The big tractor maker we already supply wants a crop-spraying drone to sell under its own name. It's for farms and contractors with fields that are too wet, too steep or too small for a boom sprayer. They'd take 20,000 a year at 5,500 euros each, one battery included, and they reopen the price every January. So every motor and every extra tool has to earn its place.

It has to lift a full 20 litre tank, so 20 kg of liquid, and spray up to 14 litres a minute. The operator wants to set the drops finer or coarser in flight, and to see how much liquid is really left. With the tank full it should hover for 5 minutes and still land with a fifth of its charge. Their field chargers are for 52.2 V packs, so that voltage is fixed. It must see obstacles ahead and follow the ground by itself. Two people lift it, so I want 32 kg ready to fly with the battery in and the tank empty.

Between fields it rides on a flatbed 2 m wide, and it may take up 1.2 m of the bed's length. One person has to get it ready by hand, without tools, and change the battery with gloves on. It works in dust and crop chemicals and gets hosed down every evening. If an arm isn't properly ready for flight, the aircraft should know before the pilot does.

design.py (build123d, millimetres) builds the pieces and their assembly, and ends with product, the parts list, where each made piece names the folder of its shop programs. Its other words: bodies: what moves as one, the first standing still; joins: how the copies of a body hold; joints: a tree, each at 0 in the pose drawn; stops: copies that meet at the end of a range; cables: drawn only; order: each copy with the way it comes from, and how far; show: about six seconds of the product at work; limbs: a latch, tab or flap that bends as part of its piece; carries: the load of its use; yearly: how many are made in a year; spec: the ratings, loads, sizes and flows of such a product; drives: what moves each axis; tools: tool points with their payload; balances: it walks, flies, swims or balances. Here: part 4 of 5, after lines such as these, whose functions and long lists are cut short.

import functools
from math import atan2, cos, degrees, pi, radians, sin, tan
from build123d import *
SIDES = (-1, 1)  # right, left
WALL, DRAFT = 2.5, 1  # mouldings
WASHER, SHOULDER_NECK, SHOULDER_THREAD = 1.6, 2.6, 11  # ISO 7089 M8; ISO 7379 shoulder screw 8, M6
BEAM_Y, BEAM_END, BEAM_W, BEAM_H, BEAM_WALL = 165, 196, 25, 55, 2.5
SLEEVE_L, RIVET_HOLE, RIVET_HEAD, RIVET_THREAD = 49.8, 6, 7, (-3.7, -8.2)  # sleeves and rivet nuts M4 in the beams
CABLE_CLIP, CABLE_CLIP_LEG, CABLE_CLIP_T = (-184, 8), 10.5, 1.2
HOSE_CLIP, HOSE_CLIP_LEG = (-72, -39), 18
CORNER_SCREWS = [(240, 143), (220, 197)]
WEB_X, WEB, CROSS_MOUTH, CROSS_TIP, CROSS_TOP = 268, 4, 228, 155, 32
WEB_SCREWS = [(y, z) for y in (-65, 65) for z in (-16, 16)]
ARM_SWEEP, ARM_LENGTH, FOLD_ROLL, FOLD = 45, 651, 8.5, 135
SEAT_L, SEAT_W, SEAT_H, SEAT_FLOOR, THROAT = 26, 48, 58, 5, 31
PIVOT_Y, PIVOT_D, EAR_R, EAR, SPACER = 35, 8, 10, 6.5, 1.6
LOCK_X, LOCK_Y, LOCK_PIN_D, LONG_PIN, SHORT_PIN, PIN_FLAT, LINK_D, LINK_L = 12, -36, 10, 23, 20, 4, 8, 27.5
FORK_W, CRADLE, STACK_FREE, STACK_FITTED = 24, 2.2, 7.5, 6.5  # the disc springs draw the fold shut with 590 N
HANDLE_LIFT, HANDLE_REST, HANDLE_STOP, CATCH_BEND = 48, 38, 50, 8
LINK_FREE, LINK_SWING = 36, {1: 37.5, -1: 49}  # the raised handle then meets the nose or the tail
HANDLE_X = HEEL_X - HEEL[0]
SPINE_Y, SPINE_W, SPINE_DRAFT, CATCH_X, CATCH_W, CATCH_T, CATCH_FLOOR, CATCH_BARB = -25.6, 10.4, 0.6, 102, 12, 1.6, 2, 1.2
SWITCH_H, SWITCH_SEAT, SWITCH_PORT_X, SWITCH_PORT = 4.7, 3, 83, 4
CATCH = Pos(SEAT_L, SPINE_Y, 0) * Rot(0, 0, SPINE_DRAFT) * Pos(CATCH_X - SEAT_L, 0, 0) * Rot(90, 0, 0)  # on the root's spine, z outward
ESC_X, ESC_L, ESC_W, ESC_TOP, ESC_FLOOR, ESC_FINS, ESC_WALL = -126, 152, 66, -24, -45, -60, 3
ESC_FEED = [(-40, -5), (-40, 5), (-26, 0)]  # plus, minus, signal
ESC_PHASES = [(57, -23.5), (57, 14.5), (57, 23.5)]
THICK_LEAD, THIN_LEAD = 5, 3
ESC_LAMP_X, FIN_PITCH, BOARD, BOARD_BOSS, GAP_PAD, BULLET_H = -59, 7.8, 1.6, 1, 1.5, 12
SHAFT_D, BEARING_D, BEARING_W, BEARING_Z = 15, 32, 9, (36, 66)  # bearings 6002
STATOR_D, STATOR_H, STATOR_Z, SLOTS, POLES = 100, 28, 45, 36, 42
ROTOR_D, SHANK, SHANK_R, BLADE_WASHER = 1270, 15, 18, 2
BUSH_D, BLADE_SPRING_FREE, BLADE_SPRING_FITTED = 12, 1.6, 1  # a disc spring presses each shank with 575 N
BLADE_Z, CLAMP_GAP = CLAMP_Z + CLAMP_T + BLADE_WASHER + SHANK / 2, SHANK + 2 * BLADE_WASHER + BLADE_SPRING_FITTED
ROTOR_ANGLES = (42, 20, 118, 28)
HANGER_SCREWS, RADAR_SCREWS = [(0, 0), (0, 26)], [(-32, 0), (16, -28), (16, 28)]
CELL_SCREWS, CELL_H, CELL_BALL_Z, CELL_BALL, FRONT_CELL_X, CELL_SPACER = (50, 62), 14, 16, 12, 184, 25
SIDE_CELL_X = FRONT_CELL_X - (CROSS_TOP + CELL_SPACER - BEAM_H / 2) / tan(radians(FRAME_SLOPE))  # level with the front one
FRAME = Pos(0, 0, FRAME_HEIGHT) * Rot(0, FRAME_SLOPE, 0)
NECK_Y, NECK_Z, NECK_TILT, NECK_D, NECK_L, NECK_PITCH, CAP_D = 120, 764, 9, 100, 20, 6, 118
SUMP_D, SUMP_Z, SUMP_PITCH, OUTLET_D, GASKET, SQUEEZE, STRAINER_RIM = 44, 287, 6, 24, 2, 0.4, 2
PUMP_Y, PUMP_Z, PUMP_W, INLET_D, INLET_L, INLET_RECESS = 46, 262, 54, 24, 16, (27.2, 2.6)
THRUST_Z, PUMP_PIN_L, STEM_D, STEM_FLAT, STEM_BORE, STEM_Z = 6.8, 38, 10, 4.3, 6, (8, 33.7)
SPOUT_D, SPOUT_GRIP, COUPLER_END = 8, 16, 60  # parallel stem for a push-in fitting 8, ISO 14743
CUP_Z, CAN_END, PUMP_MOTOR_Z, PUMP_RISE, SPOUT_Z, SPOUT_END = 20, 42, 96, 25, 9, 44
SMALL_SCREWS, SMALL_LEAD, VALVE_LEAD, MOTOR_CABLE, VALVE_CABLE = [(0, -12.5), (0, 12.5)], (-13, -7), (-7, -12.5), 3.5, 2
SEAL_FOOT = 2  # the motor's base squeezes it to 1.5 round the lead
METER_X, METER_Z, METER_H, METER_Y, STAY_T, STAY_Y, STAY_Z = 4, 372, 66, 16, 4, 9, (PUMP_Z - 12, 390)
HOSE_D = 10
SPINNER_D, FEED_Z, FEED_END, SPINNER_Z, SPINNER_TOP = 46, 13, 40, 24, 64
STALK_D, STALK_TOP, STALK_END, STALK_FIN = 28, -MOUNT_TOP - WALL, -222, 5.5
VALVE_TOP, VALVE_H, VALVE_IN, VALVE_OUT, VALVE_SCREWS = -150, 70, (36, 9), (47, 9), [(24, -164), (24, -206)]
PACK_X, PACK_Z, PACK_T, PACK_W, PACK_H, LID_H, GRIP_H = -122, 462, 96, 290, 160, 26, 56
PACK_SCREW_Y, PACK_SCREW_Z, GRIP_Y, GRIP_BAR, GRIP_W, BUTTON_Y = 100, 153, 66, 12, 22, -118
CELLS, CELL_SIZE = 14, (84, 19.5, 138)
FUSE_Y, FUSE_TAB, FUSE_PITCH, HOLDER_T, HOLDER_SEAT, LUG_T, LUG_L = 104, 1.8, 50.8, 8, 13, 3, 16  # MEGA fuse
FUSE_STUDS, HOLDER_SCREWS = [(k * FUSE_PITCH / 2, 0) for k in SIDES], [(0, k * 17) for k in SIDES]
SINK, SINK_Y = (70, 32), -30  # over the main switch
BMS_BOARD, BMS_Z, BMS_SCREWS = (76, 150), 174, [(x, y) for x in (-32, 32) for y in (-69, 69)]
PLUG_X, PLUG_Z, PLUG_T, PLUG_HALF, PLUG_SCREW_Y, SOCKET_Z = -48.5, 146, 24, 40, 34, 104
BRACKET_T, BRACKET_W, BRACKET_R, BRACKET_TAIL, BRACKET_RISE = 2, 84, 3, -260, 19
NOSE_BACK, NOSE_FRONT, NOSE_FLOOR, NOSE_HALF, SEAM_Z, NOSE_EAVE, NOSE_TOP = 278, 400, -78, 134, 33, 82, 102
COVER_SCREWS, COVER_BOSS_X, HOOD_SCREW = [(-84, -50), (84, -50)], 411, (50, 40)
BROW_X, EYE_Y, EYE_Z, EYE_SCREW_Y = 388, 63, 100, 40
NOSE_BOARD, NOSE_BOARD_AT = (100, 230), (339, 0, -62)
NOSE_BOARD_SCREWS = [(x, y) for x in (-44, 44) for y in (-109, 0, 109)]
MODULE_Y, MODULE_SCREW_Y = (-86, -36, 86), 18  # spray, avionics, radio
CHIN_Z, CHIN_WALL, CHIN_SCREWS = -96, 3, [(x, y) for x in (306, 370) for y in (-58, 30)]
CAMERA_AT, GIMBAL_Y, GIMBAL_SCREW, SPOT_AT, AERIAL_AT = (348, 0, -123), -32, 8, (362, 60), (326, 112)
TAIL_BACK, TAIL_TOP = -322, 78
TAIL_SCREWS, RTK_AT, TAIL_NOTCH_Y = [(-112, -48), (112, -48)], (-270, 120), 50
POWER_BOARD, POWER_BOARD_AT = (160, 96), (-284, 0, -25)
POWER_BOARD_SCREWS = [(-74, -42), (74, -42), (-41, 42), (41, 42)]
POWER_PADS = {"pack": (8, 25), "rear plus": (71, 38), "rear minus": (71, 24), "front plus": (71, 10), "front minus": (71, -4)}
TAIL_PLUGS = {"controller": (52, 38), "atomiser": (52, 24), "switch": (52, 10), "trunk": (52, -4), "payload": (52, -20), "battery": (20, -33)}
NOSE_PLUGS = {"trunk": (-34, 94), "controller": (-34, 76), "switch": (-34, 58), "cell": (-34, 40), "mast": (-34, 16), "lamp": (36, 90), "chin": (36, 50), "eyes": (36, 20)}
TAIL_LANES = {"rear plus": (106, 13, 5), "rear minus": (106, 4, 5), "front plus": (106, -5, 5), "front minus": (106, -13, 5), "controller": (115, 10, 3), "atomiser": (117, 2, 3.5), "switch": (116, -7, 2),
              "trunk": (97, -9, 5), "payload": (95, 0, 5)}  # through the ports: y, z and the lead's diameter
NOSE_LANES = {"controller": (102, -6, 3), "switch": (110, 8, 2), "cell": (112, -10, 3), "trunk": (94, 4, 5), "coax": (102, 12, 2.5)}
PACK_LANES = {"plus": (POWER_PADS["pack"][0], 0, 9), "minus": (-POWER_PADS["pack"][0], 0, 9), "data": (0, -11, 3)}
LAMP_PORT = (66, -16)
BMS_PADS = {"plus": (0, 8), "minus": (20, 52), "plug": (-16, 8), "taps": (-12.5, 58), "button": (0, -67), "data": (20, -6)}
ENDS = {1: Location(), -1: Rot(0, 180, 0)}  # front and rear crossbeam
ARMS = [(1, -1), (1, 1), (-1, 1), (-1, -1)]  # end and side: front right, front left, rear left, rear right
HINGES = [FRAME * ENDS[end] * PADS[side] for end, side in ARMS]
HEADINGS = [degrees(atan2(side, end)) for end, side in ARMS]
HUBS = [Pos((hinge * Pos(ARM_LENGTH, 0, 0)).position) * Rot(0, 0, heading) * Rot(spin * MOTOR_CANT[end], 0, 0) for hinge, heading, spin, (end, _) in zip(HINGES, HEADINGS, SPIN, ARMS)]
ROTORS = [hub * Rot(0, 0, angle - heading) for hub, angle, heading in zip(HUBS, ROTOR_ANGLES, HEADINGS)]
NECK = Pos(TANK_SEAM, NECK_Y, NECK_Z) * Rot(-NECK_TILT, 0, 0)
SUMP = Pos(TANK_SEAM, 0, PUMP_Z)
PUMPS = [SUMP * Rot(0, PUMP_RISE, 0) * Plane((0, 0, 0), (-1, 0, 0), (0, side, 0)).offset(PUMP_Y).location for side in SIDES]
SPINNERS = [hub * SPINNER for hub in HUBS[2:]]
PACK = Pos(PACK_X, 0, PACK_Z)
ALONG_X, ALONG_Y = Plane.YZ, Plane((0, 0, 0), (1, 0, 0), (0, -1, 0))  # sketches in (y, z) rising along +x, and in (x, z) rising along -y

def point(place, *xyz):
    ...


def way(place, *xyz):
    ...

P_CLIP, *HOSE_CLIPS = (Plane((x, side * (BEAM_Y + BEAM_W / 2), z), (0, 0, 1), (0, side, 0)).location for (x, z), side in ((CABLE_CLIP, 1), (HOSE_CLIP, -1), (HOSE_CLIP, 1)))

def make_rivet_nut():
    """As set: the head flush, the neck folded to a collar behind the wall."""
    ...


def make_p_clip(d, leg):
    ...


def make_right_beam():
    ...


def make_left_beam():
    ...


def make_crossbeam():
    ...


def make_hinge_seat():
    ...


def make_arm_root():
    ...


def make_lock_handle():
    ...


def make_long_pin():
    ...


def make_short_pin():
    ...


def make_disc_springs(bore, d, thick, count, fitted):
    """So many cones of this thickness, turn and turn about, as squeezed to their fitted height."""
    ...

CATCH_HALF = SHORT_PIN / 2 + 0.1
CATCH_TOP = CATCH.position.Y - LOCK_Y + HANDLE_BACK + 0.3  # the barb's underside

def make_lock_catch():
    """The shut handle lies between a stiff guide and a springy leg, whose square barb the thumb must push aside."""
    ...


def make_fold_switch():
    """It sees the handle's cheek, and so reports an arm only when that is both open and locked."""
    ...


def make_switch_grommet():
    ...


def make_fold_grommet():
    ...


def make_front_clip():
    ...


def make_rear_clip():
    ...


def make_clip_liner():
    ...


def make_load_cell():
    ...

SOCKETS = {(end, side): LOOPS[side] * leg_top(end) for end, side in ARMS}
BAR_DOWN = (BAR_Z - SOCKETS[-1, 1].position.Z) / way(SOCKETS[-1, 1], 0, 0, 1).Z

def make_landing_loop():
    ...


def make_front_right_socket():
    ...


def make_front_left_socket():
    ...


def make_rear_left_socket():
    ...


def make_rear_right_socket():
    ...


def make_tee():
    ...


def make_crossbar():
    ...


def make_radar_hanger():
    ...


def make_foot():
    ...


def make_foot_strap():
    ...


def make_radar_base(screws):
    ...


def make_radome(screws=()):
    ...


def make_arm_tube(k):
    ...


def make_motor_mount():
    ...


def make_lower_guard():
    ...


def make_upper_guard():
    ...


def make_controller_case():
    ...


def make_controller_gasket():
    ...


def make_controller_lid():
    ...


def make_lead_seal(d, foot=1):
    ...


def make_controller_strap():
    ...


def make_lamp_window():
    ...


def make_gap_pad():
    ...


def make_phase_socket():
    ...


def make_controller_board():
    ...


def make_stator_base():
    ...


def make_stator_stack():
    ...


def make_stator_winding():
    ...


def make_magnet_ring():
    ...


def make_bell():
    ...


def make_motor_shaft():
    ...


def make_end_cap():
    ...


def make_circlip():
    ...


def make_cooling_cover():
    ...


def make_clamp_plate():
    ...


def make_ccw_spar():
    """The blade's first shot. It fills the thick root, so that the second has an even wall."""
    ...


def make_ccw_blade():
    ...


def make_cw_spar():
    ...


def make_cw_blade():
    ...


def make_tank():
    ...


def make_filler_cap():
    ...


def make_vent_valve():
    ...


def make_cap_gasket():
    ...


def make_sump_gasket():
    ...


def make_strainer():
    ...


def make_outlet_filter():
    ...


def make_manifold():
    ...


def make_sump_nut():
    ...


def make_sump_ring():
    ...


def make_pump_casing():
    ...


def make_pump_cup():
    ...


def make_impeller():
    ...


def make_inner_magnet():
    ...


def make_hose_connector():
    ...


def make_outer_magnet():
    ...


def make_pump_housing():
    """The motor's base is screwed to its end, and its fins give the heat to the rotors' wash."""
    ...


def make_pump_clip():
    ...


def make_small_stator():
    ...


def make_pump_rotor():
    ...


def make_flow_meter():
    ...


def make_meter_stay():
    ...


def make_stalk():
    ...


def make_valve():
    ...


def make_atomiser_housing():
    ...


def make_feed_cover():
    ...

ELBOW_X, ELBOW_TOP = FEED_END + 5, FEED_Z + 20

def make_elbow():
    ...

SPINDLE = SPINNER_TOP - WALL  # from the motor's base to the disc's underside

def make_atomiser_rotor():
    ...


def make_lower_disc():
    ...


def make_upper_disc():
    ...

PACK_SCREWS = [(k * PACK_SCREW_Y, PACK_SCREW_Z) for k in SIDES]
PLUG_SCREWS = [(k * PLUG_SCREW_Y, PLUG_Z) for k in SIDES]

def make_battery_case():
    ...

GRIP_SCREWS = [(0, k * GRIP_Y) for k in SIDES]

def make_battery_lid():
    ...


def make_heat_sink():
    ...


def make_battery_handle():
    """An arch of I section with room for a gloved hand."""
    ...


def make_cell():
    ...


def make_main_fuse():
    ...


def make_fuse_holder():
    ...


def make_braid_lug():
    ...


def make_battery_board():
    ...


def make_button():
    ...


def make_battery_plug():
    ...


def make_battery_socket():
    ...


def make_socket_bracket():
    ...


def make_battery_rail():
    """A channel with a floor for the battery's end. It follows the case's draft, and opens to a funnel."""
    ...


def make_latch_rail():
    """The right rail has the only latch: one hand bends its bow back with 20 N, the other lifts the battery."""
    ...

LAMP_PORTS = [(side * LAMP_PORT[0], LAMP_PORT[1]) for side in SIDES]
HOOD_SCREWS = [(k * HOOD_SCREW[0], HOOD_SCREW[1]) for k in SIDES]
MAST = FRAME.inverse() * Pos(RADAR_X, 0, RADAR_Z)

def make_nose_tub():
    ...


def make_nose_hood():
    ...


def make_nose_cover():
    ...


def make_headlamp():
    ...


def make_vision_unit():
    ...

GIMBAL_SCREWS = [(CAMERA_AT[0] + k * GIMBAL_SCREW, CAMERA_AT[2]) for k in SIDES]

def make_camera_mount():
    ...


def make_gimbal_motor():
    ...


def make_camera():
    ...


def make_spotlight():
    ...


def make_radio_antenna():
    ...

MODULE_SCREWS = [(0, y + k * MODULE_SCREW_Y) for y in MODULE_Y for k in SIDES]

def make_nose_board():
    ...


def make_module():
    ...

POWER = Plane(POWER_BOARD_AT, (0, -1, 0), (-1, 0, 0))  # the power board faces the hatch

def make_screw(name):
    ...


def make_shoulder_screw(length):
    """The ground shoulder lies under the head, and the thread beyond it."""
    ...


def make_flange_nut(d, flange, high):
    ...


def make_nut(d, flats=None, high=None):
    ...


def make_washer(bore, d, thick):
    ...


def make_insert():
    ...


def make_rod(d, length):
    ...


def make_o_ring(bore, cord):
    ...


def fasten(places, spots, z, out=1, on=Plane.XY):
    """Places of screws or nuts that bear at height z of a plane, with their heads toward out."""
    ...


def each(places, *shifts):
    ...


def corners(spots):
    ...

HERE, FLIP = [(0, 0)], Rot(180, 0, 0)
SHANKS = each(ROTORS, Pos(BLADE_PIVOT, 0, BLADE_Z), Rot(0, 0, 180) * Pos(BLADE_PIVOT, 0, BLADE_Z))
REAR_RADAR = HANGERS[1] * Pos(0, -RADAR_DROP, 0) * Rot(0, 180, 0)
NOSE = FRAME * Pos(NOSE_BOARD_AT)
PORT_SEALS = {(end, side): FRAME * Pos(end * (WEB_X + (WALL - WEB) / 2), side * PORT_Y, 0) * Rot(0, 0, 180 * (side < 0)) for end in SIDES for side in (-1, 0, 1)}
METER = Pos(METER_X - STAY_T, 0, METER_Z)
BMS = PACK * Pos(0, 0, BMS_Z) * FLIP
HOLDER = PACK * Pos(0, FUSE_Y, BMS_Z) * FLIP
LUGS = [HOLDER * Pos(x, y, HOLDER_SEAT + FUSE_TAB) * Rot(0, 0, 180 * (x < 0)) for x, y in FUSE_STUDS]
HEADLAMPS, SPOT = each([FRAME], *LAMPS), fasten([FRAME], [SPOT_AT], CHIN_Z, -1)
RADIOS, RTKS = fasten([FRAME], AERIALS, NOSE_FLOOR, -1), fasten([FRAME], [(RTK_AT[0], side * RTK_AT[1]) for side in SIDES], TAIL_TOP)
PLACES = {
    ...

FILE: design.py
    "Battery socket screw": fasten([PACK], [(y, SOCKET_Z) for y, _ in PLUG_SCREWS], PLUG_X - PLUG_T - BRACKET_T, -1, ALONG_X),
    "Battery case": [PACK],
    "Cell": [PACK * Pos(0, (k - (CELLS - 1) / 2) * CELL_SIZE[1], WALL) for k in range(CELLS)],
    "Main fuse": [HOLDER * Pos(0, 0, HOLDER_SEAT)],
    "Fuse holder": [HOLDER],
    "Holder screw": fasten([HOLDER], HOLDER_SCREWS, WALL),
    "Braid lug": LUGS,
    "Fuse nut": fasten(LUGS, HERE, LUG_T),
    "Battery plug": [PACK],
    "Plug screw": fasten([PACK], PLUG_SCREWS, WALL + 0.2 - PACK_T / 2, on=ALONG_X),
    "Battery lid": [PACK],
    "Battery screw": [place for k in SIDES for place in fasten([PACK], PACK_SCREWS, k * (PACK_T / 2 - 0.05), k, ALONG_X)],
    "Lid insert": [place for k in SIDES for place in fasten([PACK], PACK_SCREWS, k * (PACK_T / 2 - WALL - 0.12), k, ALONG_X)],
    "Battery handle": [PACK * Pos(0, 0, PACK_H + LID_H)],
    "Handle screw": fasten([PACK], GRIP_SCREWS, PACK_H + LID_H - WALL, -1),
    "Button": [PACK * Pos(0, BUTTON_Y, PACK_H + LID_H)],
    "Button nut": fasten([PACK], [(0, BUTTON_Y)], PACK_H + LID_H - WALL, -1),
    "Battery board": [BMS],
    "Heat sink": [PACK * Pos(0, SINK_Y, BMS_Z)],
    "Battery board screw": fasten([BMS], BMS_SCREWS, BOARD),
    "Nose tub": [FRAME],
    "Lamp lead seal": fasten([FRAME], LAMP_PORTS, NOSE_FRONT - WALL - 0.5, on=ALONG_X),
    "Web screw": fasten(each([FRAME], *ENDS.values()), WEB_SCREWS, WEB_X - WEB, -1, ALONG_X),
    "Nose board": [NOSE],
    "Nose board screw": fasten([NOSE], NOSE_BOARD_SCREWS, BOARD),
    "Spray module": [NOSE * Pos(0, MODULE_Y[0], BOARD)],
    "Avionics module": [NOSE * Pos(0, MODULE_Y[1], BOARD)],
    "Radio module": [NOSE * Pos(0, MODULE_Y[2], BOARD)],
    "Module screw": fasten([NOSE], MODULE_SCREWS, 0, -1),
    "Radio antenna": RADIOS,
    "Radio antenna nut": fasten(RADIOS, HERE, -WALL, -1),
    "Camera mount": [FRAME],
    "Chin screw": fasten([FRAME], CHIN_SCREWS, NOSE_FLOOR + WALL),
    "Gimbal motor": [FRAME * Pos(CAMERA_AT)],
    "Camera": [FRAME * Pos(CAMERA_AT)],
    "Gimbal screw": fasten([FRAME], GIMBAL_SCREWS, 4 - GIMBAL_Y, on=ALONG_Y),
    "Spotlight": SPOT,
    "Spotlight nut": fasten(SPOT, HERE, -3, -1),
    "Nose hood": [FRAME],
    "Hood screw": fasten([FRAME], corners(CORNER_SCREWS[:1]), CROSS_TOP + 3),
    "Hood tab screw": fasten([FRAME], HOOD_SCREWS, NOSE_FRONT - 0.05, on=ALONG_X),
    "Tub insert": fasten([FRAME], HOOD_SCREWS, NOSE_FRONT - WALL - 0.12, on=ALONG_X),
    "Vision unit": [FRAME],
    "Vision screw": fasten([FRAME], [(k * EYE_SCREW_Y, EYE_Z) for k in SIDES], BROW_X - 0.3, on=ALONG_X),
    "Front radar base": [FRAME * MAST],
    "Front radome": [FRAME * MAST],
    "Radar screw": fasten([FRAME * MAST], RADAR_SCREWS, -WALL, -1),
    "Nose cover": [FRAME],
    "Headlamp": HEADLAMPS,
    "Headlamp lens": fasten(HEADLAMPS, [(-13, 0), (13, 0)], 0),
    "Headlamp nut": fasten(HEADLAMPS, HERE, -WALL, -1),
    "Cover screw": fasten([FRAME], COVER_SCREWS, COVER_BOSS_X + WALL, on=ALONG_X) + fasten([FRAME], TAIL_SCREWS, TAIL_BACK - WALL, -1, ALONG_X),
    "Tail box": [FRAME],
    "Grommet": [FRAME * Pos(TAIL_BACK + 5.6, TAIL_NOTCH_Y, -92.4) * Rot(0, -3, 0)],
    "Hatch gasket": [FRAME],
    "Nose port seal": [PORT_SEALS[1, side] for side in SIDES],
    "Left port seal": [PORT_SEALS[-1, 1]],
    "Right port seal": [PORT_SEALS[-1, -1]],
    "Pack port seal": [PORT_SEALS[-1, 0]],
    "Tail hatch": [FRAME],
    "Tail hood": [FRAME],
    "Power board": [FRAME * POWER.location],
    "Power board screw": fasten([FRAME], POWER_BOARD_SCREWS, BOARD, on=POWER),
    "Positioning antenna": RTKS,
    "Positioning antenna nut": fasten(RTKS, HERE, -WALL, -1),
}


# ---------------------------------------------------------------- cables and hoses

RED, BLACK, TURQUOISE = "red silicone", "black rubber", "#18b8d0 plastic"
BEAM_LANE, BOW_X = BEAM_Y - 7, 190  # a fold draws up to 80 of each lead out of a bow or loop in the crossbeam, and 50 out of the hose's bow behind the tank
SLACK_LOOP = [(252, 118), (224, 82), (194, 118)]


def lead(d, finish, *stretches):
    """A cable along stretches of (body, place, corners), bent round each corner."""
    spots = [(body, point(place, *corner)) for body, place, path in stretches for corner in path]
    ways = [(b[1] - a[1]).normalized() for a, b in zip(spots, spots[1:])]
    through = [(*spots[0], ways[0])]
    for (body, corner), before, after in zip(spots[1:], ways, ways[1:]):
        reach = max(3.3 * d * tan(radians(before.get_angle(after) / 2)), 2)
        if (corner - before * reach - through[-1][1]).dot(before) > 1:
            through.append((body, corner - before * reach, before))
        through.append((body, corner + after * reach, after))
    if len(through) > 1 and (spots[-1][1] - through[-1][1]).dot(ways[-1]) < 1:
        through.pop()
    through.append((*spots[-1], ways[-1]))
    return {"d": d, "finish": finish, "through": [[body, [round(v, 2) for v in at], [round(v, 4) for v in along]] for body, at, along in through]}


def framed(side, *path, place=FRAME):
    return "frame", place, [(x, side * y, z) for x, y, z in path]


def from_tail(name, rise=30, onward=True):
    """Off a terminal or plug of the power board, and forward through the port in its lane."""
    u, v = {**POWER_PADS, **TAIL_PLUGS}[name]
    x, z = POWER_BOARD_AT[0] - BOARD, POWER_BOARD_AT[2] + v
    return [(x, u, z), (x - rise, u, z)] + ([(x - rise, *TAIL_LANES[name][:2]), (20 - WEB_X, *TAIL_LANES[name][:2])] if onward else [])


def from_nose(plug, z=None):
    """Up from a plug of the nose board to height z, or else to its lane and back through the port."""
    x, across = NOSE_BOARD_AT[0] + NOSE_PLUGS[plug][0], NOSE_PLUGS[plug][1]
    y, z = NOSE_LANES[plug][:2] if z is None else (None, z)
    return [(x, across, NOSE_BOARD_AT[2] + BOARD), (x, across, z)] + ([(NOSE_BACK + 12, y, z), (WEB_X - 20, y, z)] if y else [])


def arm_cables(k):
    (end, side), arm, hub, pad = ARMS[k], f"arm {k + 1}", HUBS[k], -ARM_LENGTH
    deck = ESC_FLOOR + BOARD_BOSS + BOARD

    def through_fold(y, z, *onward, behind=(46, 20)):
        y *= end * side
        return [("frame", hub, [(pad - x, y, z) for x in behind]), (arm, hub, [(pad + 150, y, z), *onward])]

    def bowed(path):
        return path[:-1] + [(end * BOW_X, *path[-1][1:])]

    def to_controller(feed, z):
        x, y = ESC_X + feed[0], feed[1]
        return (-300, y, z), (x, y, z), (x, y, deck)

    cables = []
    for pole, finish, feed, height in (("plus", RED, ESC_FEED[0], -13), ("minus", BLACK, ESC_FEED[1], -19)):
        if end < 0:
            start = bowed(from_tail("rear " + pole, 22))
        else:
            start = from_tail("front " + pole, 22) + [(x, y, height) for x, y in [(-BEAM_END - 14, BEAM_LANE), (BEAM_END + 14, BEAM_LANE), *SLACK_LOOP]]
        cables.append(lead(THICK_LEAD, finish, framed(side, *start), *through_fold(1.4 * feed[1] * end * side, -9.5, *to_controller(feed, -4))))
    start = from_tail("controller") if end < 0 else from_nose("controller")
    cables.append(lead(THIN_LEAD, BLACK, framed(side, *bowed(start)), *through_fold(-7.5, -1, *to_controller(ESC_FEED[2], 2))))
    start = from_tail("switch") if end < 0 else from_nose("switch")
    port, switch_z = SWITCH_PORT_X - CATCH_X, CATCH_FLOOR + SWITCH_H / 2
    cables.append(lead(2, BLACK, framed(side, *bowed(start)), ("frame", HINGES[k], [(-46, 0, 11), (-20, 0, 11)]), (arm, HINGES[k] * CATCH, [(port - 14, 0, -14), (port, 0, -14), (port, 0, switch_z), (-4, 0, switch_z)])))
    for (x, y), out, up in zip(ESC_PHASES, (-27, 22.5, 27.5), (-33, -35, -31)):
        cables.append(lead(THICK_LEAD, BLACK, (arm, hub, [(ESC_X + x, y, deck + 2), (ESC_X + x, y, -17), (ESC_X + x, out, -5), (ESC_X + x, out, 16), (up, out, 16), (up, out, STATOR_Z - 4)])))
    if end < 0:
        spinner, low, clipped = SPINNERS[k - 2], VALVE_TOP - VALVE_H, tuple(point(HOSE_CLIPS[1], 0, 0, HOSE_D / 2 + CABLE_CLIP_T))[1:]
        cables += [
            lead(MOTOR_CABLE, BLACK, framed(side, *bowed(from_tail("atomiser"))), *through_fold(-8, 6, (-300, -12, 4), (-130, -12, 4), (-60, -8, -7), (-2, -8, -7), (-2, -7.5, STALK_END - 6)),
                 (arm, spinner, [(*SMALL_LEAD, SPINNER_TOP + 8), (*SMALL_LEAD, SPINDLE - 1.5)])),
            lead(VALVE_CABLE, BLACK, (arm, hub, [(20, 22, low - 8), (20, 22, low - 15), (-14, 18, low - 15), (-19, -14, low - 15)]), (arm, spinner, [(*VALVE_LEAD, SPINNER_TOP + 20), (*VALVE_LEAD, SPINDLE - 1.5)])),
            lead(HOSE_D, TURQUOISE, framed(side, (-15, METER_Y, METER_H + 8), (-15, METER_Y, METER_H + 28), (-40, 20, 213), (-30, 120, 125), place=METER),
                 framed(side, (-12, *clipped), (-96, *clipped), (-154, 185, -20)),
                 *through_fold(9, 1, (-300, 0, 10), (-125, 0, 10), (-70, 1, -7.6), (4, 1, -7.6), (4, 1, -91), (*VALVE_IN, -128), (*VALVE_IN, VALVE_TOP + 6), behind=[24])),
            lead(HOSE_D, TURQUOISE, (arm, hub, [(*VALVE_OUT, low - 6), (*VALVE_OUT, low - 17)]), (arm, spinner, [(ELBOW_X, 0, ELBOW_TOP + 10), (ELBOW_X, 0, ELBOW_TOP)]))]
    return cables


def side_cables(side):
    pump, pack = PUMPS[side > 0], POWER_PADS["pack"][0]
    cell_end, cell_z, deck = SIDE_CELL_X + 70, BEAM_H / 2 + 7, BMS_Z - BOARD
    pole, cell_y, radio = RED if side > 0 else BLACK, (CELLS - 1) * CELL_SIZE[1] / 2, (NOSE_BOARD_AT[0] - 20, MODULE_Y[2] + 12 * side, NOSE_BOARD_AT[2] + 22)
    trunk, tap, coax = from_nose("trunk", NOSE_LANES["trunk"][1]), BMS_PADS["plus" if side > 0 else "minus"], NOSE_LANES["coax"][:2]
    cell_top, fuse_in, fuse_out = WALL + CELL_SIZE[2], *(tuple(point(PACK.inverse() * lug, 0, LUG_L, LUG_T / 2)) for lug in LUGS)
    level, jack = fuse_in[2], (MODULE_Y[1] + 12 * side, radio[2])
    braids = [[(*BMS_PADS["plug"], deck), (*BMS_PADS["plug"], PLUG_Z + 1), (PLUG_X, BMS_PADS["plug"][1], PLUG_Z + 1)]]
    if side > 0:
        braids += [[(fuse_in[0], cell_y + 5, cell_top), (fuse_in[0], cell_y + 5, level), fuse_in], [fuse_out, (fuse_out[0], 40, level), (*tap, level), (*tap, deck)]]
    else:
        braids += [[(20, cell_y, cell_top), (20, cell_y, level), (*tap, level), (*tap, deck)]]
    aerial = [(*AERIAL_AT, NOSE_FLOOR + 11), (*AERIAL_AT, NOSE_FLOOR + 15), (AERIAL_AT[0], 122, NOSE_FLOOR + 15), (AERIAL_AT[0], 122, radio[2]), (radio[0] - 8, 118, radio[2])]
    return [
        lead(PACK_LANES["plus"][2], pole, framed(side, (PLUG_X - PLUG_T, pack, PLUG_Z - 19), (PLUG_X - PLUG_T - 14, pack, PLUG_Z - 19), place=PACK), framed(side, (12 - WEB_X, pack, 0), (POWER_BOARD_AT[0], pack, 0))),
        *(lead(3, pole, framed(side, *path, place=PACK)) for path in braids),
        lead(5, BLACK, framed(side, *from_tail("trunk"), (-BEAM_END - 14, BEAM_LANE, 14), (BEAM_END + 14, BEAM_LANE, 14), (WEB_X - 18, *trunk[1][1:]), *trunk[::-1])),
        lead(3, BLACK, framed(side, *from_nose("cell"), (190, 128, 0), (122, 152, cell_z), (cell_end + 16, BEAM_Y, cell_z), (cell_end, BEAM_Y, cell_z))),
        lead(THIN_LEAD, BLACK, framed(side, *from_nose("lamp", LAMP_PORT[1]), (376, *LAMP_PORT), (416, *LAMP_PORT), (408, 60, 56)), ("frame", HEADLAMPS[side > 0], [(0, 0, -24), (0, 0, -11)])),
        lead(2.5, BLACK, framed(side, (*RTK_AT, TAIL_TOP - 11), (*RTK_AT, 48), (-219, 88, 48), (-219, 88, 20), (-BEAM_END - 20, BEAM_LANE, 20), (BEAM_END + 14, BEAM_LANE, 20), (WEB_X - 18, *coax), (NOSE_BACK + 14, *coax)),
             framed(1, (NOSE_BACK + 14, jack[0], coax[1]), (NOSE_BACK + 14, *jack), (radio[0], *jack))),  # RG316, unbroken from the positioning antenna to the receiver's SMA jack
        lead(1.1, BLACK, framed(side, *aerial), framed(1, (radio[0] - 8, *radio[1:]), radio)),
        lead(HOSE_D, "white plastic", ("frame", pump, [(COUPLER_END, 0, SPOUT_Z), (COUPLER_END + 22, 0, SPOUT_Z)]), framed(side, (-15, METER_Y, -22), (-15, METER_Y, -8), place=METER)),
        lead(MOTOR_CABLE, BLACK, ("frame", pump, [(*SMALL_LEAD, PUMP_MOTOR_Z - 1.5), (*SMALL_LEAD, PUMP_MOTOR_Z + 16)]), framed(side, (4, 156, -88), (-10, 62, 30), (-10, 32, 30), place=METER))]


def single_cables():
    cell_end, cell_z, leg = FRONT_CELL_X + 70, CROSS_TOP + CELL_SPACER + 7, SOCKETS[-1, 1]
    gimbal, clipped = (CAMERA_AT[0], GIMBAL_Y + 4), tuple(point(P_CLIP, 0, 0, 2.5 + CABLE_CLIP_T))[1:]
    data, socket_back, plug = PACK_LANES["data"][:2], PLUG_X - PLUG_T, from_tail("battery", onward=False)
    return [
        lead(3, BLACK, framed(1, (*BMS_PADS["data"], BMS_Z - BOARD), (*BMS_PADS["data"], PLUG_Z + 1), (0, 0, PLUG_Z + 1), (PLUG_X, 0, PLUG_Z + 1), place=PACK)),
        lead(3, BLACK, framed(1, (socket_back, 0, PLUG_Z - 28), (socket_back - 14, 0, PLUG_Z - 28), place=PACK), framed(1, (12 - WEB_X, *data), (-WEB_X - 12, *data), (-WEB_X - 12, 0, -81), (*plug[1][:2], -81), *plug[::-1])),
        lead(5, BLACK, framed(1, *from_tail("payload", 38), (-206, 140, clipped[1]), (-206, *clipped), (-140, *clipped), (-96, 197, -40), (-12, 197, -52)), framed(1, (-22, 64, 52), (-22, 32, 52), place=METER)),
        lead(4, BLACK, framed(-1, *from_nose("mast", 20)), ("frame", FRAME * MAST, [(0, 0, -30), (0, 0, 0)])),
        lead(3, BLACK, framed(1, *from_nose("mast", cell_z), (cell_end + 14, 0, cell_z), (cell_end, 0, cell_z))),
        lead(3, BLACK, framed(1, *from_nose("eyes", EYE_Z - 8))),
        lead(3, BLACK, framed(1, *from_nose("chin", -48), (392, 62, -48), (392, SPOT_AT[1], -68), (*SPOT_AT, -68), (*SPOT_AT, CHIN_Z + 11))),
        lead(2, BLACK, framed(-1, *from_nose("chin", -48)), framed(1, (392, gimbal[1], -48), (392, gimbal[1], -68), (*gimbal, -68), (*gimbal, CAMERA_AT[2] + 14))),
        lead(5, BLACK, framed(-1, *from_tail("payload", onward=False)), framed(1, (TAIL_BACK + 6, TAIL_NOTCH_Y, -68), (TAIL_BACK + 6, TAIL_NOTCH_Y, -116)),
             ("frame", leg, [(0, 22, -70), (0, 14, -130), (20, 6, BAR_DOWN + 60), (24, 8, BAR_DOWN - 30)]), ("frame", REAR_RADAR, [(-26, 0, -40), (-26, 0, 0)])),
        lead(4, BLACK, framed(1, (*BMS_PADS["taps"], WALL + CELL_SIZE[2]), (*BMS_PADS["taps"], BMS_Z - BOARD), place=PACK)),  # cell taps and thermistor
        lead(2, BLACK, framed(1, (0, BUTTON_Y, PACK_H + LID_H - 16), (0, BUTTON_Y, 158), (*BMS_PADS["button"], 158), (*BMS_PADS["button"], BMS_Z - BOARD), place=PACK))]


# ---------------------------------------------------------------- bodies, joints and order of assembly

def copies(name, k=0, of=1):
    """The copies of a piece, or the k-th of so many equal shares of them."""
    count = len(PLACES[name]) // of
    return [f"{name}-{k * count + n + 1}" for n in range(count)]


def share(names, k, of=4):
    return [copy for name in names.split(", ") for copy in copies(name, k, of)]


def place_of(copy):
    name, _, number = copy.rpartition("-")
    return PLACES[name][int(number) - 1]


def put(some, along=(0, 0, 1), travel=45):
    """Steps for these copies, each coming from that way in its own frame."""
    steps = {}
    for copy in share(some, 0, 1) if isinstance(some, str) else some:
        steps.setdefault((copy.rpartition("-")[0], *(round(v, 5) for v in way(place_of(copy), *along))), []).append(copy)
    return [{"put": names, "from": list(key[1:]), "travel": travel} for key, names in steps.items()]


def unit(name, steps, place, along=(0, 0, 1), travel=80):
    return [{"group": name, "steps": steps}, {"put": ["@" + name], "from": list(way(place, *along)), "travel": travel}]


def hinge_joint(name, on, moves, place, **more):
    return {"name": name, "type": "hinge", "on": on, "moves": moves, "at": list(place.position), "axis": list(way(place, 0, 0, 1)), **more}


DOWN, OUT, BACK, LEFT, RIGHT = (0, 0, -1), (1, 0, 0), (-1, 0, 0), (0, 1, 0), (0, -1, 0)
TUBES = ["Front right tube-1", "Front left tube-1", "Rear left tube-1", "Rear right tube-1"]
BLADE_FOLD, BLADE_STOP, BLADE_SPLAY = 80, 111, 42


def blades(k, shot="blade"):
    return copies(f"CCW {shot}" if k % 2 else f"CW {shot}", k // 2, 2)


def stowed(k):
    """The lock open, and both blades laid back together, splayed from the arm."""
    (end, side), n = ARMS[k], k + 1
    turn = (HEADINGS[k] + 90 + end * side * BLADE_SPLAY - ROTOR_ANGLES[k] + 180) % 360 - 180
    return {f"handle {n}": HANDLE_REST, f"link {n}": LINK_SWING[1], f"rotor {n}": turn, f"blade {n}a": BLADE_FOLD, f"blade {n}b": -BLADE_FOLD}


def arm_bodies(k):
    n = k + 1
    fixed = share("Arm root, Lock catch, Fold switch, Switch grommet, Catch screw, Root bolt, Root nut, Motor mount, Mount bolt, Mount nut, Lower guard, Upper guard, Guard screw, Controller case, Controller gasket, Controller lid, Feed seal, Lead seal, Controller strap, "
                  "Strap screw, Controller board, Phase socket, Controller board screw, Gap pad, Lamp window, Stator base, Stator stack, Stator winding, Bearing outer ring, End cap, Motor screw", k) + [TUBES[k]]
    if k < 2:
        fixed += share("Well screw", k, 2)
    else:
        fixed += share("Stalk, Stalk screw, Valve, Valve screw, Atomiser housing, Valve lead seal, Lug screw, Lug nut, Atomiser stator, Atomiser motor screw, Feed cover, Feed screw, Shaft seal, Elbow", k - 2, 2)
        fixed.append(f"Motor lead seal-{k - 1}")
    return {f"arm {n}": fixed, f"link {n}": share("Long pin, Link screw, Link sleeve, Lock springs, Short pin", k), f"handle {n}": share("Lock handle", k),
            f"rotor {n}": share("Bell, Magnet ring, Motor shaft, Bearing inner ring, Circlip, Cooling cover, Cooling cover screw, Clamp plate, Clamp spacer, Clamp screw, Blade washer, Blade spring, Blade bush, "
                                "Blade bolt, Blade bolt washer, Blade nut", k),
            **{f"blade {n}{letter}": [blade, spar] for letter, blade, spar in zip("ab", blades(k), blades(k, "spar"))}}


def arm_joints(k):
    n, hinge = k + 1, HINGES[k]
    first = {} if k < 2 else {**stowed(3 - k), f"fold {4 - k}": FOLD}  # the front arm folds first, under the rear one
    return [hinge_joint(f"fold {n}", "frame", f"arm {n}", hinge * Pos(SEAT_L, PIVOT_Y, 0), range=[0, FOLD], after={**first, **stowed(k)}, holds_by=[f"Lock handle-{n}", f"Arm root-{n}"]),
            hinge_joint(f"link {n}", "frame", f"link {n}", hinge * Pos(LOCK_X, LOCK_Y, 0) * FLIP, range=[0, LINK_SWING[ARMS[k][0]]], after={f"handle {n}": HANDLE_LIFT}, holds_by="hand"),
            hinge_joint(f"handle {n}", f"link {n}", f"handle {n}", hinge * Pos(HANDLE_X, LOCK_Y, 0) * FLIP, range=[0, HANDLE_STOP], after={f"catch {n}": CATCH_BEND, f"link {n}": LINK_FREE},
                        holds_by=[f"Lock catch-{n}", f"Lock handle-{n}"]),
            hinge_joint(f"rotor {n}", f"arm {n}", f"rotor {n}", ROTORS[k]),
            *(hinge_joint(f"blade {n}{letter}", f"rotor {n}", f"blade {n}{letter}", SHANKS[2 * k + j], range=[-BLADE_STOP, BLADE_STOP], holds_by=[f"Blade washer-{4 * k + 2 * j + 1}", blades(k)[j]]) for j, letter in enumerate("ab"))]


def catch_limb(k):
    """The catch's leg bends about a third of the way up to its barb."""
    place, knee = HINGES[k] * CATCH, CATCH_FLOOR + (CATCH_TOP - CATCH_FLOOR) / 3
    return {"name": f"catch {k + 1}", "of": f"Lock catch-{k + 1}", "box": [[-CATCH_W, CATCH_HALF - 2, knee], [CATCH_W, CATCH_HALF + 6, CATCH_TOP + 10]],
            "at": list(point(place, 0, CATCH_HALF + CATCH_T / 2, knee)), "axis": list(way(place, *BACK)), "range": [0, CATCH_BEND]}


def arm_order(k):
    def own(names, *how):
        return put(share(names, k), *how)

    def rear(names, *how):
        return put(share(names, k - 2, 2), *how)

    n, hub = k + 1, HUBS[k]
    outer, inner, washers, plates = (share(name, k) for name in ("Bearing outer ring", "Bearing inner ring", "Blade washer", "Clamp plate"))
    bell = own("Bell") + own("Motor shaft", (0, 0, 1), 70) + own("Magnet ring", DOWN) + own("Cooling cover, Cooling cover screw")
    lower, upper = ({"put": [outer[j], inner[j]], "from": list(way(hub, 0, 0, 2 * j - 1)), "travel": 30} for j in (0, 1))
    # A tube through the empty lower seat backs the upper bearing's inner ring as the shaft goes in; the lower bearing is then pressed on both its rings, against an anvil on the shaft's head
    motor = [*own("Stator base"), upper, {"put": share("Stator stack, Stator winding", k), "from": list(way(hub, 0, 0, 1)), "travel": 45}, *unit(f"bell {n}", bell, hub), lower, *own("Circlip, End cap", DOWN)]
    controller = own("Controller case") + own("Lamp window", DOWN) + own("Gap pad, Controller board, Phase socket, Controller board screw, Controller gasket, Controller lid, Feed seal, Lead seal")
    arm = [*own("Arm root, Lock catch, Fold switch, Catch screw"), *put([TUBES[k]], OUT, 90), *own("Switch grommet"), *own("Motor mount", OUT, 80), *own("Root bolt, Root nut, Mount bolt, Mount nut", (0, 0, 1), 60), *unit(f"controller {n}", controller, hub, DOWN),
           *own("Controller strap, Strap screw, Upper guard"), *unit(f"motor {n}", motor, hub), *own("Motor screw"), *own("Lower guard", DOWN, 80), *own("Guard screw", (0, 0, 1), 100)]
    if k < 2:
        arm += put(share("Well screw", k, 2))
    else:
        spinner = SPINNERS[k - 2]
        atomiser = [*rear("Atomiser housing, Valve lead seal"), *put([f"Motor lead seal-{k - 1}"]), *rear("Atomiser stator, Atomiser rotor, Atomiser motor screw"), *unit(f"feed {n}", rear("Feed cover, Shaft seal") + rear("Elbow", OUT), spinner, DOWN), *rear("Feed screw"),
                    *unit(f"disc {n}", rear("Lower disc, Upper disc"), spinner, DOWN), *rear("Disc nut")]
        arm += [*rear("Stalk", DOWN), *rear("Stalk screw"), *unit(f"atomiser {n}", atomiser, hub, LEFT), *rear("Lug screw, Lug nut"), *rear("Valve", LEFT), *rear("Valve screw")]
    moulded = [step for blade, spar in zip(blades(k), blades(k, "spar")) for step in unit(f"whole {blade}", put([spar, blade]), hub, travel=40)]
    rotor = put(plates[:1]) + own("Blade bush") + put(washers[::2]) + moulded + put(washers[1::2]) + own("Blade spring, Clamp spacer") + put(plates[1:]) + own("Blade bolt washer, Blade bolt, Blade nut")
    lock = [{"group": f"lock {n}", "steps": own("Lock handle, Short pin") + own("Lock springs", OUT, 20)},
            {"put": [f"@lock {n}"], "path": [list(way(HINGES[k], *OUT) * 16), list(way(HINGES[k], *RIGHT) * 40)]}]  # the handle's waist passes the barb
    hang = [*own("Long pin"), *unit(f"arm {n}", arm, hub, OUT), *put(share("Pivot spacer", k), LEFT), *own("Pivot washer, Pivot bolt, Pivot nut", (0, 0, 1), 80),
            *own("Link sleeve", BACK), *lock, *own("Link screw", (0, 0, 1), 115)]
    return hang, [*unit(f"propeller {n}", rotor, hub), *own("Clamp screw")]


def body_order():
    def loop(j):
        ends = (0, 3) if j == 0 else (1, 2)
        names = ("Front right socket", "Front left socket", "Rear left socket", "Rear right socket")
        return [*put(share("Landing loop", j, 2)), *put(share("Tee", j, 2), (0, 0, 1), 360), *put([names[k] + "-1" for k in ends], (0, 0, 1), 60), *put([c for k in ends for c in share("Leg screw, Leg nut", k)]),
                *put(share("Tee screw, Tee nut", j, 2)), *put(share("Foot", j, 2), DOWN), *put(share("Foot strap, Foot screw", j, 2))]

    def beam(side):
        def own(name):
            return [copy for copy in copies(name) if side * place_of(copy).position.Y > 0]
        sleeves = [step for copy in own("Beam sleeve") for step in put([copy], OUT if place_of(copy).position.X > 0 else BACK)]
        name = "Left beam" if side > 0 else "Right beam"
        return unit(name.lower(), put(name) + put(own("Rivet nut"), travel=15) + sleeves, FRAME, BACK, 50)

    def pump(j):
        def own(names, *how):
            return put(share(names, j, 2), *how)
        drive = own("Pump stator, Pump rotor") + own("Outer magnet", DOWN) + own("Pump housing", (0, 0, 1), 90) + own("Pump motor screw") + put([f"Motor lead seal-{j + 3}"])
        wet = own("Pump cup") + own("Pump pin, Pump O-ring", DOWN) + unit(f"impeller {j + 1}", own("Impeller, Impeller bush, Inner magnet"), PUMPS[j], DOWN) + own("Thrust washer", DOWN)
        return unit(f"pump {j + 1}", [*own("Pump casing"), *own("Inlet seal", DOWN), *unit(f"cup {j + 1}", wet, PUMPS[j]), *unit(f"pump drive {j + 1}", drive, PUMPS[j]), *own("Pump screw")], PUMPS[j], travel=20)

    def port_seals(name, end):
        return [{"put": copies(f"{name} port seal"), "from": list(way(FRAME, -end, 0, 0)), "travel": 45}]

    world = Location()
    bar = [*put("Crossbar"), *put("Radar hanger", (0, 0, 1), 130), *put("Hanger bolt, Hanger nut"), {"put": ["Rear radar base-1", "Rear radome-1"], "from": [0, 0, -1], "travel": 90}, *put("Hanger screw")]
    gear = [*loop(0), *unit("radar bar", bar, world, LEFT, 40), *unit("left loop", loop(1), world, LEFT, 40), *put("Bar screw, Bar nut")]
    sump = [{"group": "sump", "steps": put("Manifold, Sump nut, Sump ring, Sump gasket, Outlet filter") + pump(0) + pump(1) + put("Hose connector", OUT)},
            {"put": ["@sump"], "from": list(DOWN), "travel": 24, "lead": SUMP_PITCH, "at": list(SUMP.position)}]  # only the nut turns
    cap = [*unit("strainer", put("Strainer") + put(["Cap gasket-1"], DOWN, 90), NECK, travel=90), {"group": "cap", "steps": put("Filler cap") + put(["Vent valve-1", "Cap gasket-2"], DOWN)},
           {"put": ["@cap"], "from": list(way(NECK, 0, 0, 1)), "travel": 24, "lead": NECK_PITCH, "at": list(NECK.position)}]
    tank = [*put("Tank"), *sump, *put("Pump clip", LEFT, 70), *put("Pump clip screw, Pump clip nut"), *unit("meter", put("Meter stay") + put("Flow meter", BACK) + put("Meter screw"), world, BACK), *put("Stay screw"), *cap]
    lid = [*put("Battery lid, Lid insert, Battery handle, Handle screw, Button, Button nut"), *unit("battery board", put("Battery board, Heat sink"), PACK, DOWN),
           *put("Battery board screw, Fuse holder, Holder screw, Main fuse, Braid lug, Fuse nut")]
    pack = [*put("Battery case"), *put("Battery plug", BACK), *put("Plug screw", (0, 0, 1), 20), *(step for cell in copies("Cell") for step in put([cell], (0, 0, 1), 170)), *unit("battery lid", lid, PACK), *put("Battery screw")]
    tub = [*put("Nose tub, Tub insert, Lamp lead seal, Radio antenna, Radio antenna nut"), *unit("chin", [*put("Camera mount, Spotlight, Spotlight nut"), {"put": ["Gimbal motor-1", "Camera-1"], "from": list(way(FRAME, *DOWN)), "travel": 50}, *put("Gimbal screw")], FRAME, DOWN),
           *put("Chin screw"), *unit("avionics", put("Nose board, Spray module, Avionics module, Radio module, Module screw"), FRAME, travel=130), *put("Nose board screw")]
    hood = [*put("Nose hood"), {"put": ["Vision unit-1"], "path": [list(way(FRAME, *BACK) * 8), list(way(FRAME, *DOWN) * 90)]}, *put("Vision screw"),
            {"put": ["Front radar base-1", "Front radome-1"], "from": [0, 0, 1], "travel": 30}, *put("Radar screw")]
    frame = [*put(["Crossbeam-1"]), *beam(-1), *beam(1), *put(["Crossbeam-2"], OUT, 50), *unit("landing gear", gear, FRAME, DOWN), *put("Beam bolt, Beam nut, Socket screw", (0, 0, 1), 85),
             *put("Hinge seat", OUT), *put("Seat screw"), *put("Fold grommet", OUT), *put("Front clip, Rear clip, Clip screw, Cable clip, Hose clip, Cable clip screw"), *put("Clip liner", OUT, 25), *put("Front cell spacer, Load cell, Load cell screw, Front cell screw", (0, 0, 1), 60),
             *put("Battery rail, Latch rail", LEFT), *put("Rail screw"), *put("Tail box", BACK), *unit("nose", tub, FRAME, OUT), *put("Web screw", (0, 0, 1), 130),
             *(step for name, end in (("Nose", 1), ("Left", -1), ("Right", -1), ("Pack", -1)) for step in port_seals(name, end)),
             *unit("socket", put("Socket bracket") + put("Battery socket", OUT) + put("Battery socket screw", (0, 0, 1), 12), FRAME, DOWN, 20), *put("Bracket screw"), *put("Power board, Power board screw")]
    close = [*unit("nose hood", hood, FRAME), *unit("tail hood", put("Tail hood, Positioning antenna, Positioning antenna nut"), FRAME), *put("Hood screw", (0, 0, 1), 80), *put("Hood tab screw"),
             *unit("nose cover", put("Nose cover, Headlamp, Headlamp lens, Headlamp nut"), FRAME, OUT), *put("Grommet, Hatch gasket, Tail hatch", BACK), *put("Cover screw"), *unit("tank", tank, world, travel=480)]
    arms = [arm_order(k) for k in range(4)]
    return frame + [step for hang, _ in arms for step in hang] + close + [step for _, rotor in arms for step in rotor] + unit("battery", pack, PACK, travel=230)


if __name__ == "__main__":
    def placed(name, piece):
        return [place * piece for place in PLACES[name]]

    assembly = Compound(children=[
        *placed("Crossbeam", make_crossbeam()),  # Crossbeam
        *placed("Right beam", make_right_beam()),  # Right beam
        *placed("Left beam", make_left_beam()),  # Left beam
        *placed("Rivet nut", make_rivet_nut()),  # Rivet nut
        *placed("Beam sleeve", make_washer(5.3, 8, SLEEVE_L)),  # Beam sleeve

        *placed("Cable clip", make_p_clip(5, CABLE_CLIP_LEG)),  # Cable clip
        *placed("Hose clip", make_p_clip(HOSE_D, HOSE_CLIP_LEG)),  # Hose clip
        *placed("Cable clip screw", make_screw("ISO7380 M4x10")),  # Cable clip screw
        *placed("Beam bolt", make_screw("ISO4762 M5x80")),  # Beam bolt
        *placed("Beam nut", make_nut(5)),  # Beam nut
        *placed("Hinge seat", make_hinge_seat()),  # Hinge seat
        *placed("Seat screw", make_screw("ISO4762 M5x12")),  # Seat screw
        *placed("Fold grommet", make_fold_grommet()),  # Fold grommet
        *placed("Fold switch", make_fold_switch()),  # Fold switch
        *placed("Switch grommet", make_switch_grommet()),  # Switch grommet
        *placed("Arm root", make_arm_root()),  # Arm root
        *placed("Pivot bolt", make_shoulder_screw(60)),  # Pivot bolt
        *placed("Pivot nut", make_flange_nut(6, 14.2, 7.3)),  # Pivot nut
        *placed("Pivot washer", make_washer(8.4, 16, WASHER)),  # Pivot washer
        *placed("Pivot spacer", make_washer(8.4, 16, SPACER)),  # Pivot spacer
        *placed("Long pin", make_long_pin()),  # Long pin
        *placed("Link screw", make_screw("ISO4762 M5x50")),  # Link screw
        *placed("Link sleeve", make_washer(5.3, LINK_D, LINK_L)),  # Link sleeve
        *placed("Lock springs", make_disc_springs(5.2, 10, 1, 6, STACK_FITTED)),  # Lock springs
        *placed("Short pin", make_short_pin()),  # Short pin
        *placed("Lock handle", make_lock_handle()),  # Lock handle
        *placed("Lock catch", make_lock_catch()),  # Lock catch
        *placed("Catch screw", make_screw("ISO7380 M3x10")),  # Catch screw
        *placed("Front clip", make_front_clip()),  # Front clip
        *placed("Rear clip", make_rear_clip()),  # Rear clip
        *placed("Clip liner", make_clip_liner()),  # Clip liner
        *placed("Clip screw", make_screw("ISO4762 M4x12")),  # Clip screw
        *placed("Load cell", make_load_cell()),  # Load cell
        *placed("Load cell screw", make_screw("ISO7380 M4x25")),  # Load cell screw
        *placed("Front cell spacer", make_washer(4.3, 10, CELL_SPACER)),  # Front cell spacer
        *placed("Front cell screw", make_screw("ISO4762 M4x45")),  # Front cell screw
        *placed("Landing loop", make_landing_loop()),  # Landing loop
        *placed("Front right socket", make_front_right_socket()),  # Front right socket
        *placed("Front left socket", make_front_left_socket()),  # Front left socket
        *placed("Rear left socket", make_rear_left_socket()),  # Rear left socket
        *placed("Rear right socket", make_rear_right_socket()),  # Rear right socket
        *placed("Socket screw", make_screw("ISO4762 M5x12")),  # Socket screw
        *placed("Leg screw", make_screw("ISO7380 M4x30")),  # Leg screw
        *placed("Leg nut", make_nut(4)),  # Leg nut
        *placed("Tee", make_tee()),  # Tee
        *placed("Tee screw", make_screw("ISO7380 M4x30")),  # Tee screw
        *placed("Tee nut", make_nut(4)),  # Tee nut
        *placed("Crossbar", make_crossbar()),  # Crossbar
        *placed("Bar screw", make_screw("ISO7380 M4x25")),  # Bar screw
        *placed("Bar nut", make_nut(4)),  # Bar nut
        *placed("Radar hanger", make_radar_hanger()),  # Radar hanger
        *placed("Hanger bolt", make_screw("ISO7380 M4x25")),  # Hanger bolt
        *placed("Hanger nut", make_nut(4)),  # Hanger nut
        *placed("Hanger screw", make_screw("ISO7380 M4x10")),  # Hanger screw
        *placed("Rear radar base", make_radar_base(HANGER_SCREWS)),  # Rear radar base
        *placed("Rear radome", make_radome(HANGER_SCREWS)),  # Rear radome
        *placed("Foot", make_foot()),  # Foot
        *placed("Foot strap", make_foot_strap()),  # Foot strap
        *placed("Foot screw", make_screw("TAPPING 3.5x16")),  # Foot screw
        *placed("Front right tube", make_arm_tube(0)),  # Front right tube
        *placed("Front left tube", make_arm_tube(1)),  # Front left tube
        *placed("Rear left tube", make_arm_tube(2)),  # Rear left tube
        *placed("Rear right tube", make_arm_tube(3)),  # Rear right tube
        *placed("Root bolt", make_screw("ISO7380 M5x50")),  # Root bolt
        *placed("Root nut", make_nut(5)),  # Root nut
        *placed("Motor mount", make_motor_mount()),  # Motor mount
        *placed("Mount bolt", make_screw("ISO7380 M5x50")),  # Mount bolt
        *placed("Mount nut", make_nut(5)),  # Mount nut
        *placed("Lower guard", make_lower_guard()),  # Lower guard
        *placed("Upper guard", make_upper_guard()),  # Upper guard
        *placed("Guard screw", make_screw("TAPPING 3.5x13")),  # Guard screw
        *placed("Well screw", make_screw("ISO7380 M4x8")),  # Well screw
        *placed("Controller case", make_controller_case()),  # Controller case
        *placed("Lamp window", make_lamp_window()),  # Lamp window
        *placed("Gap pad", make_gap_pad()),  # Gap pad
        *placed("Controller board", make_controller_board()),  # Controller board
        *placed("Phase socket", make_phase_socket()),  # Phase socket
        *placed("Controller board screw", make_screw("ISO7380 M3x8")),  # Controller board screw
        *placed("Controller gasket", make_controller_gasket()),  # Controller gasket
        *placed("Controller lid", make_controller_lid()),  # Controller lid
        *placed("Feed seal", make_lead_seal(THICK_LEAD)),  # Feed seal
        *placed("Lead seal", make_lead_seal(THIN_LEAD)),  # Lead seal
        *placed("Controller strap", make_controller_strap()),  # Controller strap
        *placed("Strap screw", make_screw("ISO4762 M4x35")),  # Strap screw
        *placed("Stator base", make_stator_base()),  # Stator base
        *placed("Motor screw", make_screw("ISO4762 M5x12")),  # Motor screw
        *placed("Stator stack", make_stator_stack()),  # Stator stack
        *placed("Stator winding", make_stator_winding()),  # Stator winding
        *placed("Magnet ring", make_magnet_ring()),  # Magnet ring
        *placed("Bearing outer ring", make_washer(21, BEARING_D, BEARING_W)),  # Bearing outer ring
        *placed("Bearing inner ring", make_washer(SHAFT_D, 20.4, BEARING_W)),  # Bearing inner ring
        *placed("End cap", make_end_cap()),  # End cap
        *placed("Bell", make_bell()),  # Bell
        *placed("Motor shaft", make_motor_shaft()),  # Motor shaft
        *placed("Circlip", make_circlip()),  # Circlip
        *placed("Cooling cover", make_cooling_cover()),  # Cooling cover
        *placed("Cooling cover screw", make_screw("ISO7380 M3x10")),  # Cooling cover screw
        *placed("Clamp plate", make_clamp_plate()),  # Clamp plate
        *placed("Clamp spacer", make_washer(5.3, 10, CLAMP_GAP)),  # Clamp spacer
        *placed("Clamp screw", make_screw("ISO7380 M5x40")),  # Clamp screw
        *placed("CCW blade", make_ccw_blade()),  # CCW blade
        *placed("CW blade", make_cw_blade()),  # CW blade
        *placed("CCW spar", make_ccw_spar()),  # CCW spar
        *placed("CW spar", make_cw_spar()),  # CW spar
        *placed("Blade washer", make_washer(BUSH_D + 0.2, 34, BLADE_WASHER)),  # Blade washer
        *placed("Blade spring", make_disc_springs(BUSH_D + 0.2, 25, 0.7, 1, BLADE_SPRING_FITTED)),  # Blade spring
        *placed("Blade bush", make_washer(8.05, BUSH_D, CLAMP_GAP)),  # Blade bush
        *placed("Blade bolt", make_shoulder_screw(30)),  # Blade bolt
        *placed("Blade bolt washer", make_washer(8.4, 16, WASHER)),  # Blade bolt washer
        *placed("Blade nut", make_flange_nut(6, 14.2, 7.3)),  # Blade nut
        *placed("Stalk", make_stalk()),  # Stalk
        *placed("Stalk screw", make_screw("ISO7380 M4x10")),  # Stalk screw
        *placed("Valve", make_valve()),  # Valve
        *placed("Valve screw", make_screw("ISO7380 M4x12")),  # Valve screw
        *placed("Atomiser housing", make_atomiser_housing()),  # Atomiser housing
        *placed("Lug screw", make_screw("ISO7380 M4x16")),  # Lug screw
        *placed("Lug nut", make_nut(4)),  # Lug nut
        *placed("Atomiser stator", make_small_stator()),  # Atomiser stator
        *placed("Atomiser rotor", make_atomiser_rotor()),  # Atomiser rotor
        *placed("Atomiser motor screw", make_screw("ISO7380 M3x8")),  # Atomiser motor screw
        *placed("Motor lead seal", make_lead_seal(MOTOR_CABLE, SEAL_FOOT)),  # Motor lead seal
        *placed("Valve lead seal", make_lead_seal(VALVE_CABLE)),  # Valve lead seal
        *placed("Feed cover", make_feed_cover()),  # Feed cover
        *placed("Feed screw", make_screw("ISO7380 M3x10")),  # Feed screw
        *placed("Shaft seal", make_washer(8, 16, 5)),  # Shaft seal
        *placed("Elbow", make_elbow()),  # Elbow
        *placed("Lower disc", make_lower_disc()),  # Lower disc
        *placed("Upper disc", make_upper_disc()),  # Upper disc
        *placed("Disc nut", make_nut(6)),  # Disc nut
        *placed("Tank", make_tank()),  # Tank
        *placed("Cap gasket", make_cap_gasket()),  # Cap gasket
        *placed("Strainer", make_strainer()),  # Strainer
        *placed("Filler cap", make_filler_cap()),  # Filler cap
        *placed("Vent valve", make_vent_valve()),  # Vent valve
        *placed("Sump nut", make_sump_nut()),  # Sump nut
        *placed("Sump ring", make_sump_ring()),  # Sump ring
        *placed("Manifold", make_manifold()),  # Manifold
        *placed("Sump gasket", make_sump_gasket()),  # Sump gasket
        *placed("Outlet filter", make_outlet_filter()),  # Outlet filter
        *placed("Inlet seal", make_o_ring(INLET_D, 2)),  # Inlet seal
        *placed("Pump casing", make_pump_casing()),  # Pump casing
        *placed("Pump O-ring", make_o_ring(42, 2)),  # Pump O-ring
        *placed("Pump cup", make_pump_cup()),  # Pump cup
        *placed("Pump pin", make_rod(4, PUMP_PIN_L)),  # Pump pin
        *placed("Thrust washer", make_washer(4.1, 8, 1)),  # Thrust washer
        *placed("Hose connector", make_hose_connector()),  # Hose connector
        *placed("Impeller", make_impeller()),  # Impeller
        *placed("Impeller bush", make_washer(4.05, STEM_BORE + 0.05, 25)),  # Impeller bush
        *placed("Inner magnet", make_inner_magnet()),  # Inner magnet
        *placed("Outer magnet", make_outer_magnet()),  # Outer magnet
        *placed("Pump stator", make_small_stator()),  # Pump stator
        *placed("Pump rotor", make_pump_rotor()),  # Pump rotor
        *placed("Pump housing", make_pump_housing()),  # Pump housing
        *placed("Pump motor screw", make_screw("ISO7380 M3x8")),  # Pump motor screw
        *placed("Pump screw", make_screw("TAPPING 3.5x16")),  # Pump screw
        *placed("Pump clip", make_pump_clip()),  # Pump clip
        *placed("Pump clip screw", make_screw("ISO7380 M4x16")),  # Pump clip screw
        *placed("Pump clip nut", make_nut(4)),  # Pump clip nut
        *placed("Meter stay", make_meter_stay()),  # Meter stay
        *placed("Stay screw", make_screw("TAPPING 3.5x16")),  # Stay screw
        *placed("Flow meter", make_flow_meter()),  # Flow meter
        *placed("Meter screw", make_screw("ISO7380 M4x10")),  # Meter screw
        *placed("Battery rail", make_battery_rail()),  # Battery rail
        *placed("Latch rail", make_latch_rail()),  # Latch rail
        *placed("Rail screw", make_screw("ISO7380 M4x12")),  # Rail screw
        *placed("Socket bracket", make_socket_bracket()),  # Socket bracket
        *placed("Bracket screw", make_screw("ISO7380 M4x8")),  # Bracket screw
        *placed("Battery socket", make_battery_socket()),  # Battery socket
        *placed("Battery socket screw", make_screw("ISO7380 M4x8")),  # Battery socket screw
        *placed("Battery case", make_battery_case()),  # Battery case
        *placed("Cell", make_cell()),  # Cell
        *placed("Main fuse", make_main_fuse()),  # Main fuse
        *placed("Fuse holder", make_fuse_holder()),  # Fuse holder
        *placed("Holder screw", make_screw("TAPPING 3.5x9.5")),  # Holder screw
        *placed("Braid lug", make_braid_lug()),  # Braid lug
        *placed("Fuse nut", make_flange_nut(8, 17.9, 8)),  # Fuse nut
        *placed("Battery plug", make_battery_plug()),  # Battery plug
        *placed("Plug screw", make_screw("ISO7380 M4x8")),  # Plug screw
        *placed("Battery lid", make_battery_lid()),  # Battery lid
        *placed("Battery screw", make_screw("ISO7380 M3x6")),  # Battery screw
        *placed("Lid insert", make_insert()),  # Lid insert
        *placed("Battery handle", make_battery_handle()),  # Battery handle
        *placed("Handle screw", make_screw("TAPPING 3.5x16")),  # Handle screw
        *placed("Button", make_button()),  # Button
        *placed("Button nut", make_nut(12, 15, 3)),  # Button nut
        *placed("Battery board", make_battery_board()),  # Battery board
        *placed("Heat sink", make_heat_sink()),  # Heat sink
        *placed("Battery board screw", make_screw("TAPPING 3.5x9.5")),  # Battery board screw
        *placed("Nose tub", make_nose_tub()),  # Nose tub
        *placed("Lamp lead seal", make_lead_seal(THIN_LEAD)),  # Lamp lead seal
        *placed("Web screw", make_screw("TAPPING 3.5x13")),  # Web screw
        *placed("Nose board", make_nose_board()),  # Nose board
        *placed("Nose board screw", make_screw("TAPPING 3.5x9.5")),  # Nose board screw
        *placed("Spray module", make_module()),  # Spray module
        *placed("Avionics module", make_module()),  # Avionics module
        *placed("Radio module", make_module()),  # Radio module
        *placed("Module screw", make_screw("ISO7380 M3x8")),  # Module screw
        *placed("Radio antenna", make_radio_antenna()),  # Radio antenna
        *placed("Radio antenna nut", make_nut(6)),  # Radio antenna nut
        *placed("Camera mount", make_camera_mount()),  # Camera mount
        *placed("Chin screw", make_screw("TAPPING 3.5x13")),  # Chin screw
        *placed("Gimbal motor", make_gimbal_motor()),  # Gimbal motor
        *placed("Camera", make_camera()),  # Camera
        *placed("Gimbal screw", make_screw("ISO7380 M3x8")),  # Gimbal screw
        *placed("Spotlight", make_spotlight()),  # Spotlight
        *placed("Spotlight nut", make_nut(6)),  # Spotlight nut
        *placed("Nose hood", make_nose_hood()),  # Nose hood
        *placed("Hood screw", make_screw("ISO4762 M5x10")),  # Hood screw
        *placed("Hood tab screw", make_screw("ISO7380 M3x6")),  # Hood tab screw
        *placed("Tub insert", make_insert()),  # Tub insert
        *placed("Vision unit", make_vision_unit()),  # Vision unit
        *placed("Vision screw", make_screw("ISO7380 M3x8")),  # Vision screw
        *placed("Front radar base", make_radar_base(RADAR_SCREWS)),  # Front radar base
        *placed("Front radome", make_radome()),  # Front radome
        *placed("Radar screw", make_screw("ISO7380 M4x10")),  # Radar screw
        *placed("Nose cover", make_nose_cover()),  # Nose cover
        *placed("Headlamp", make_headlamp()),  # Headlamp
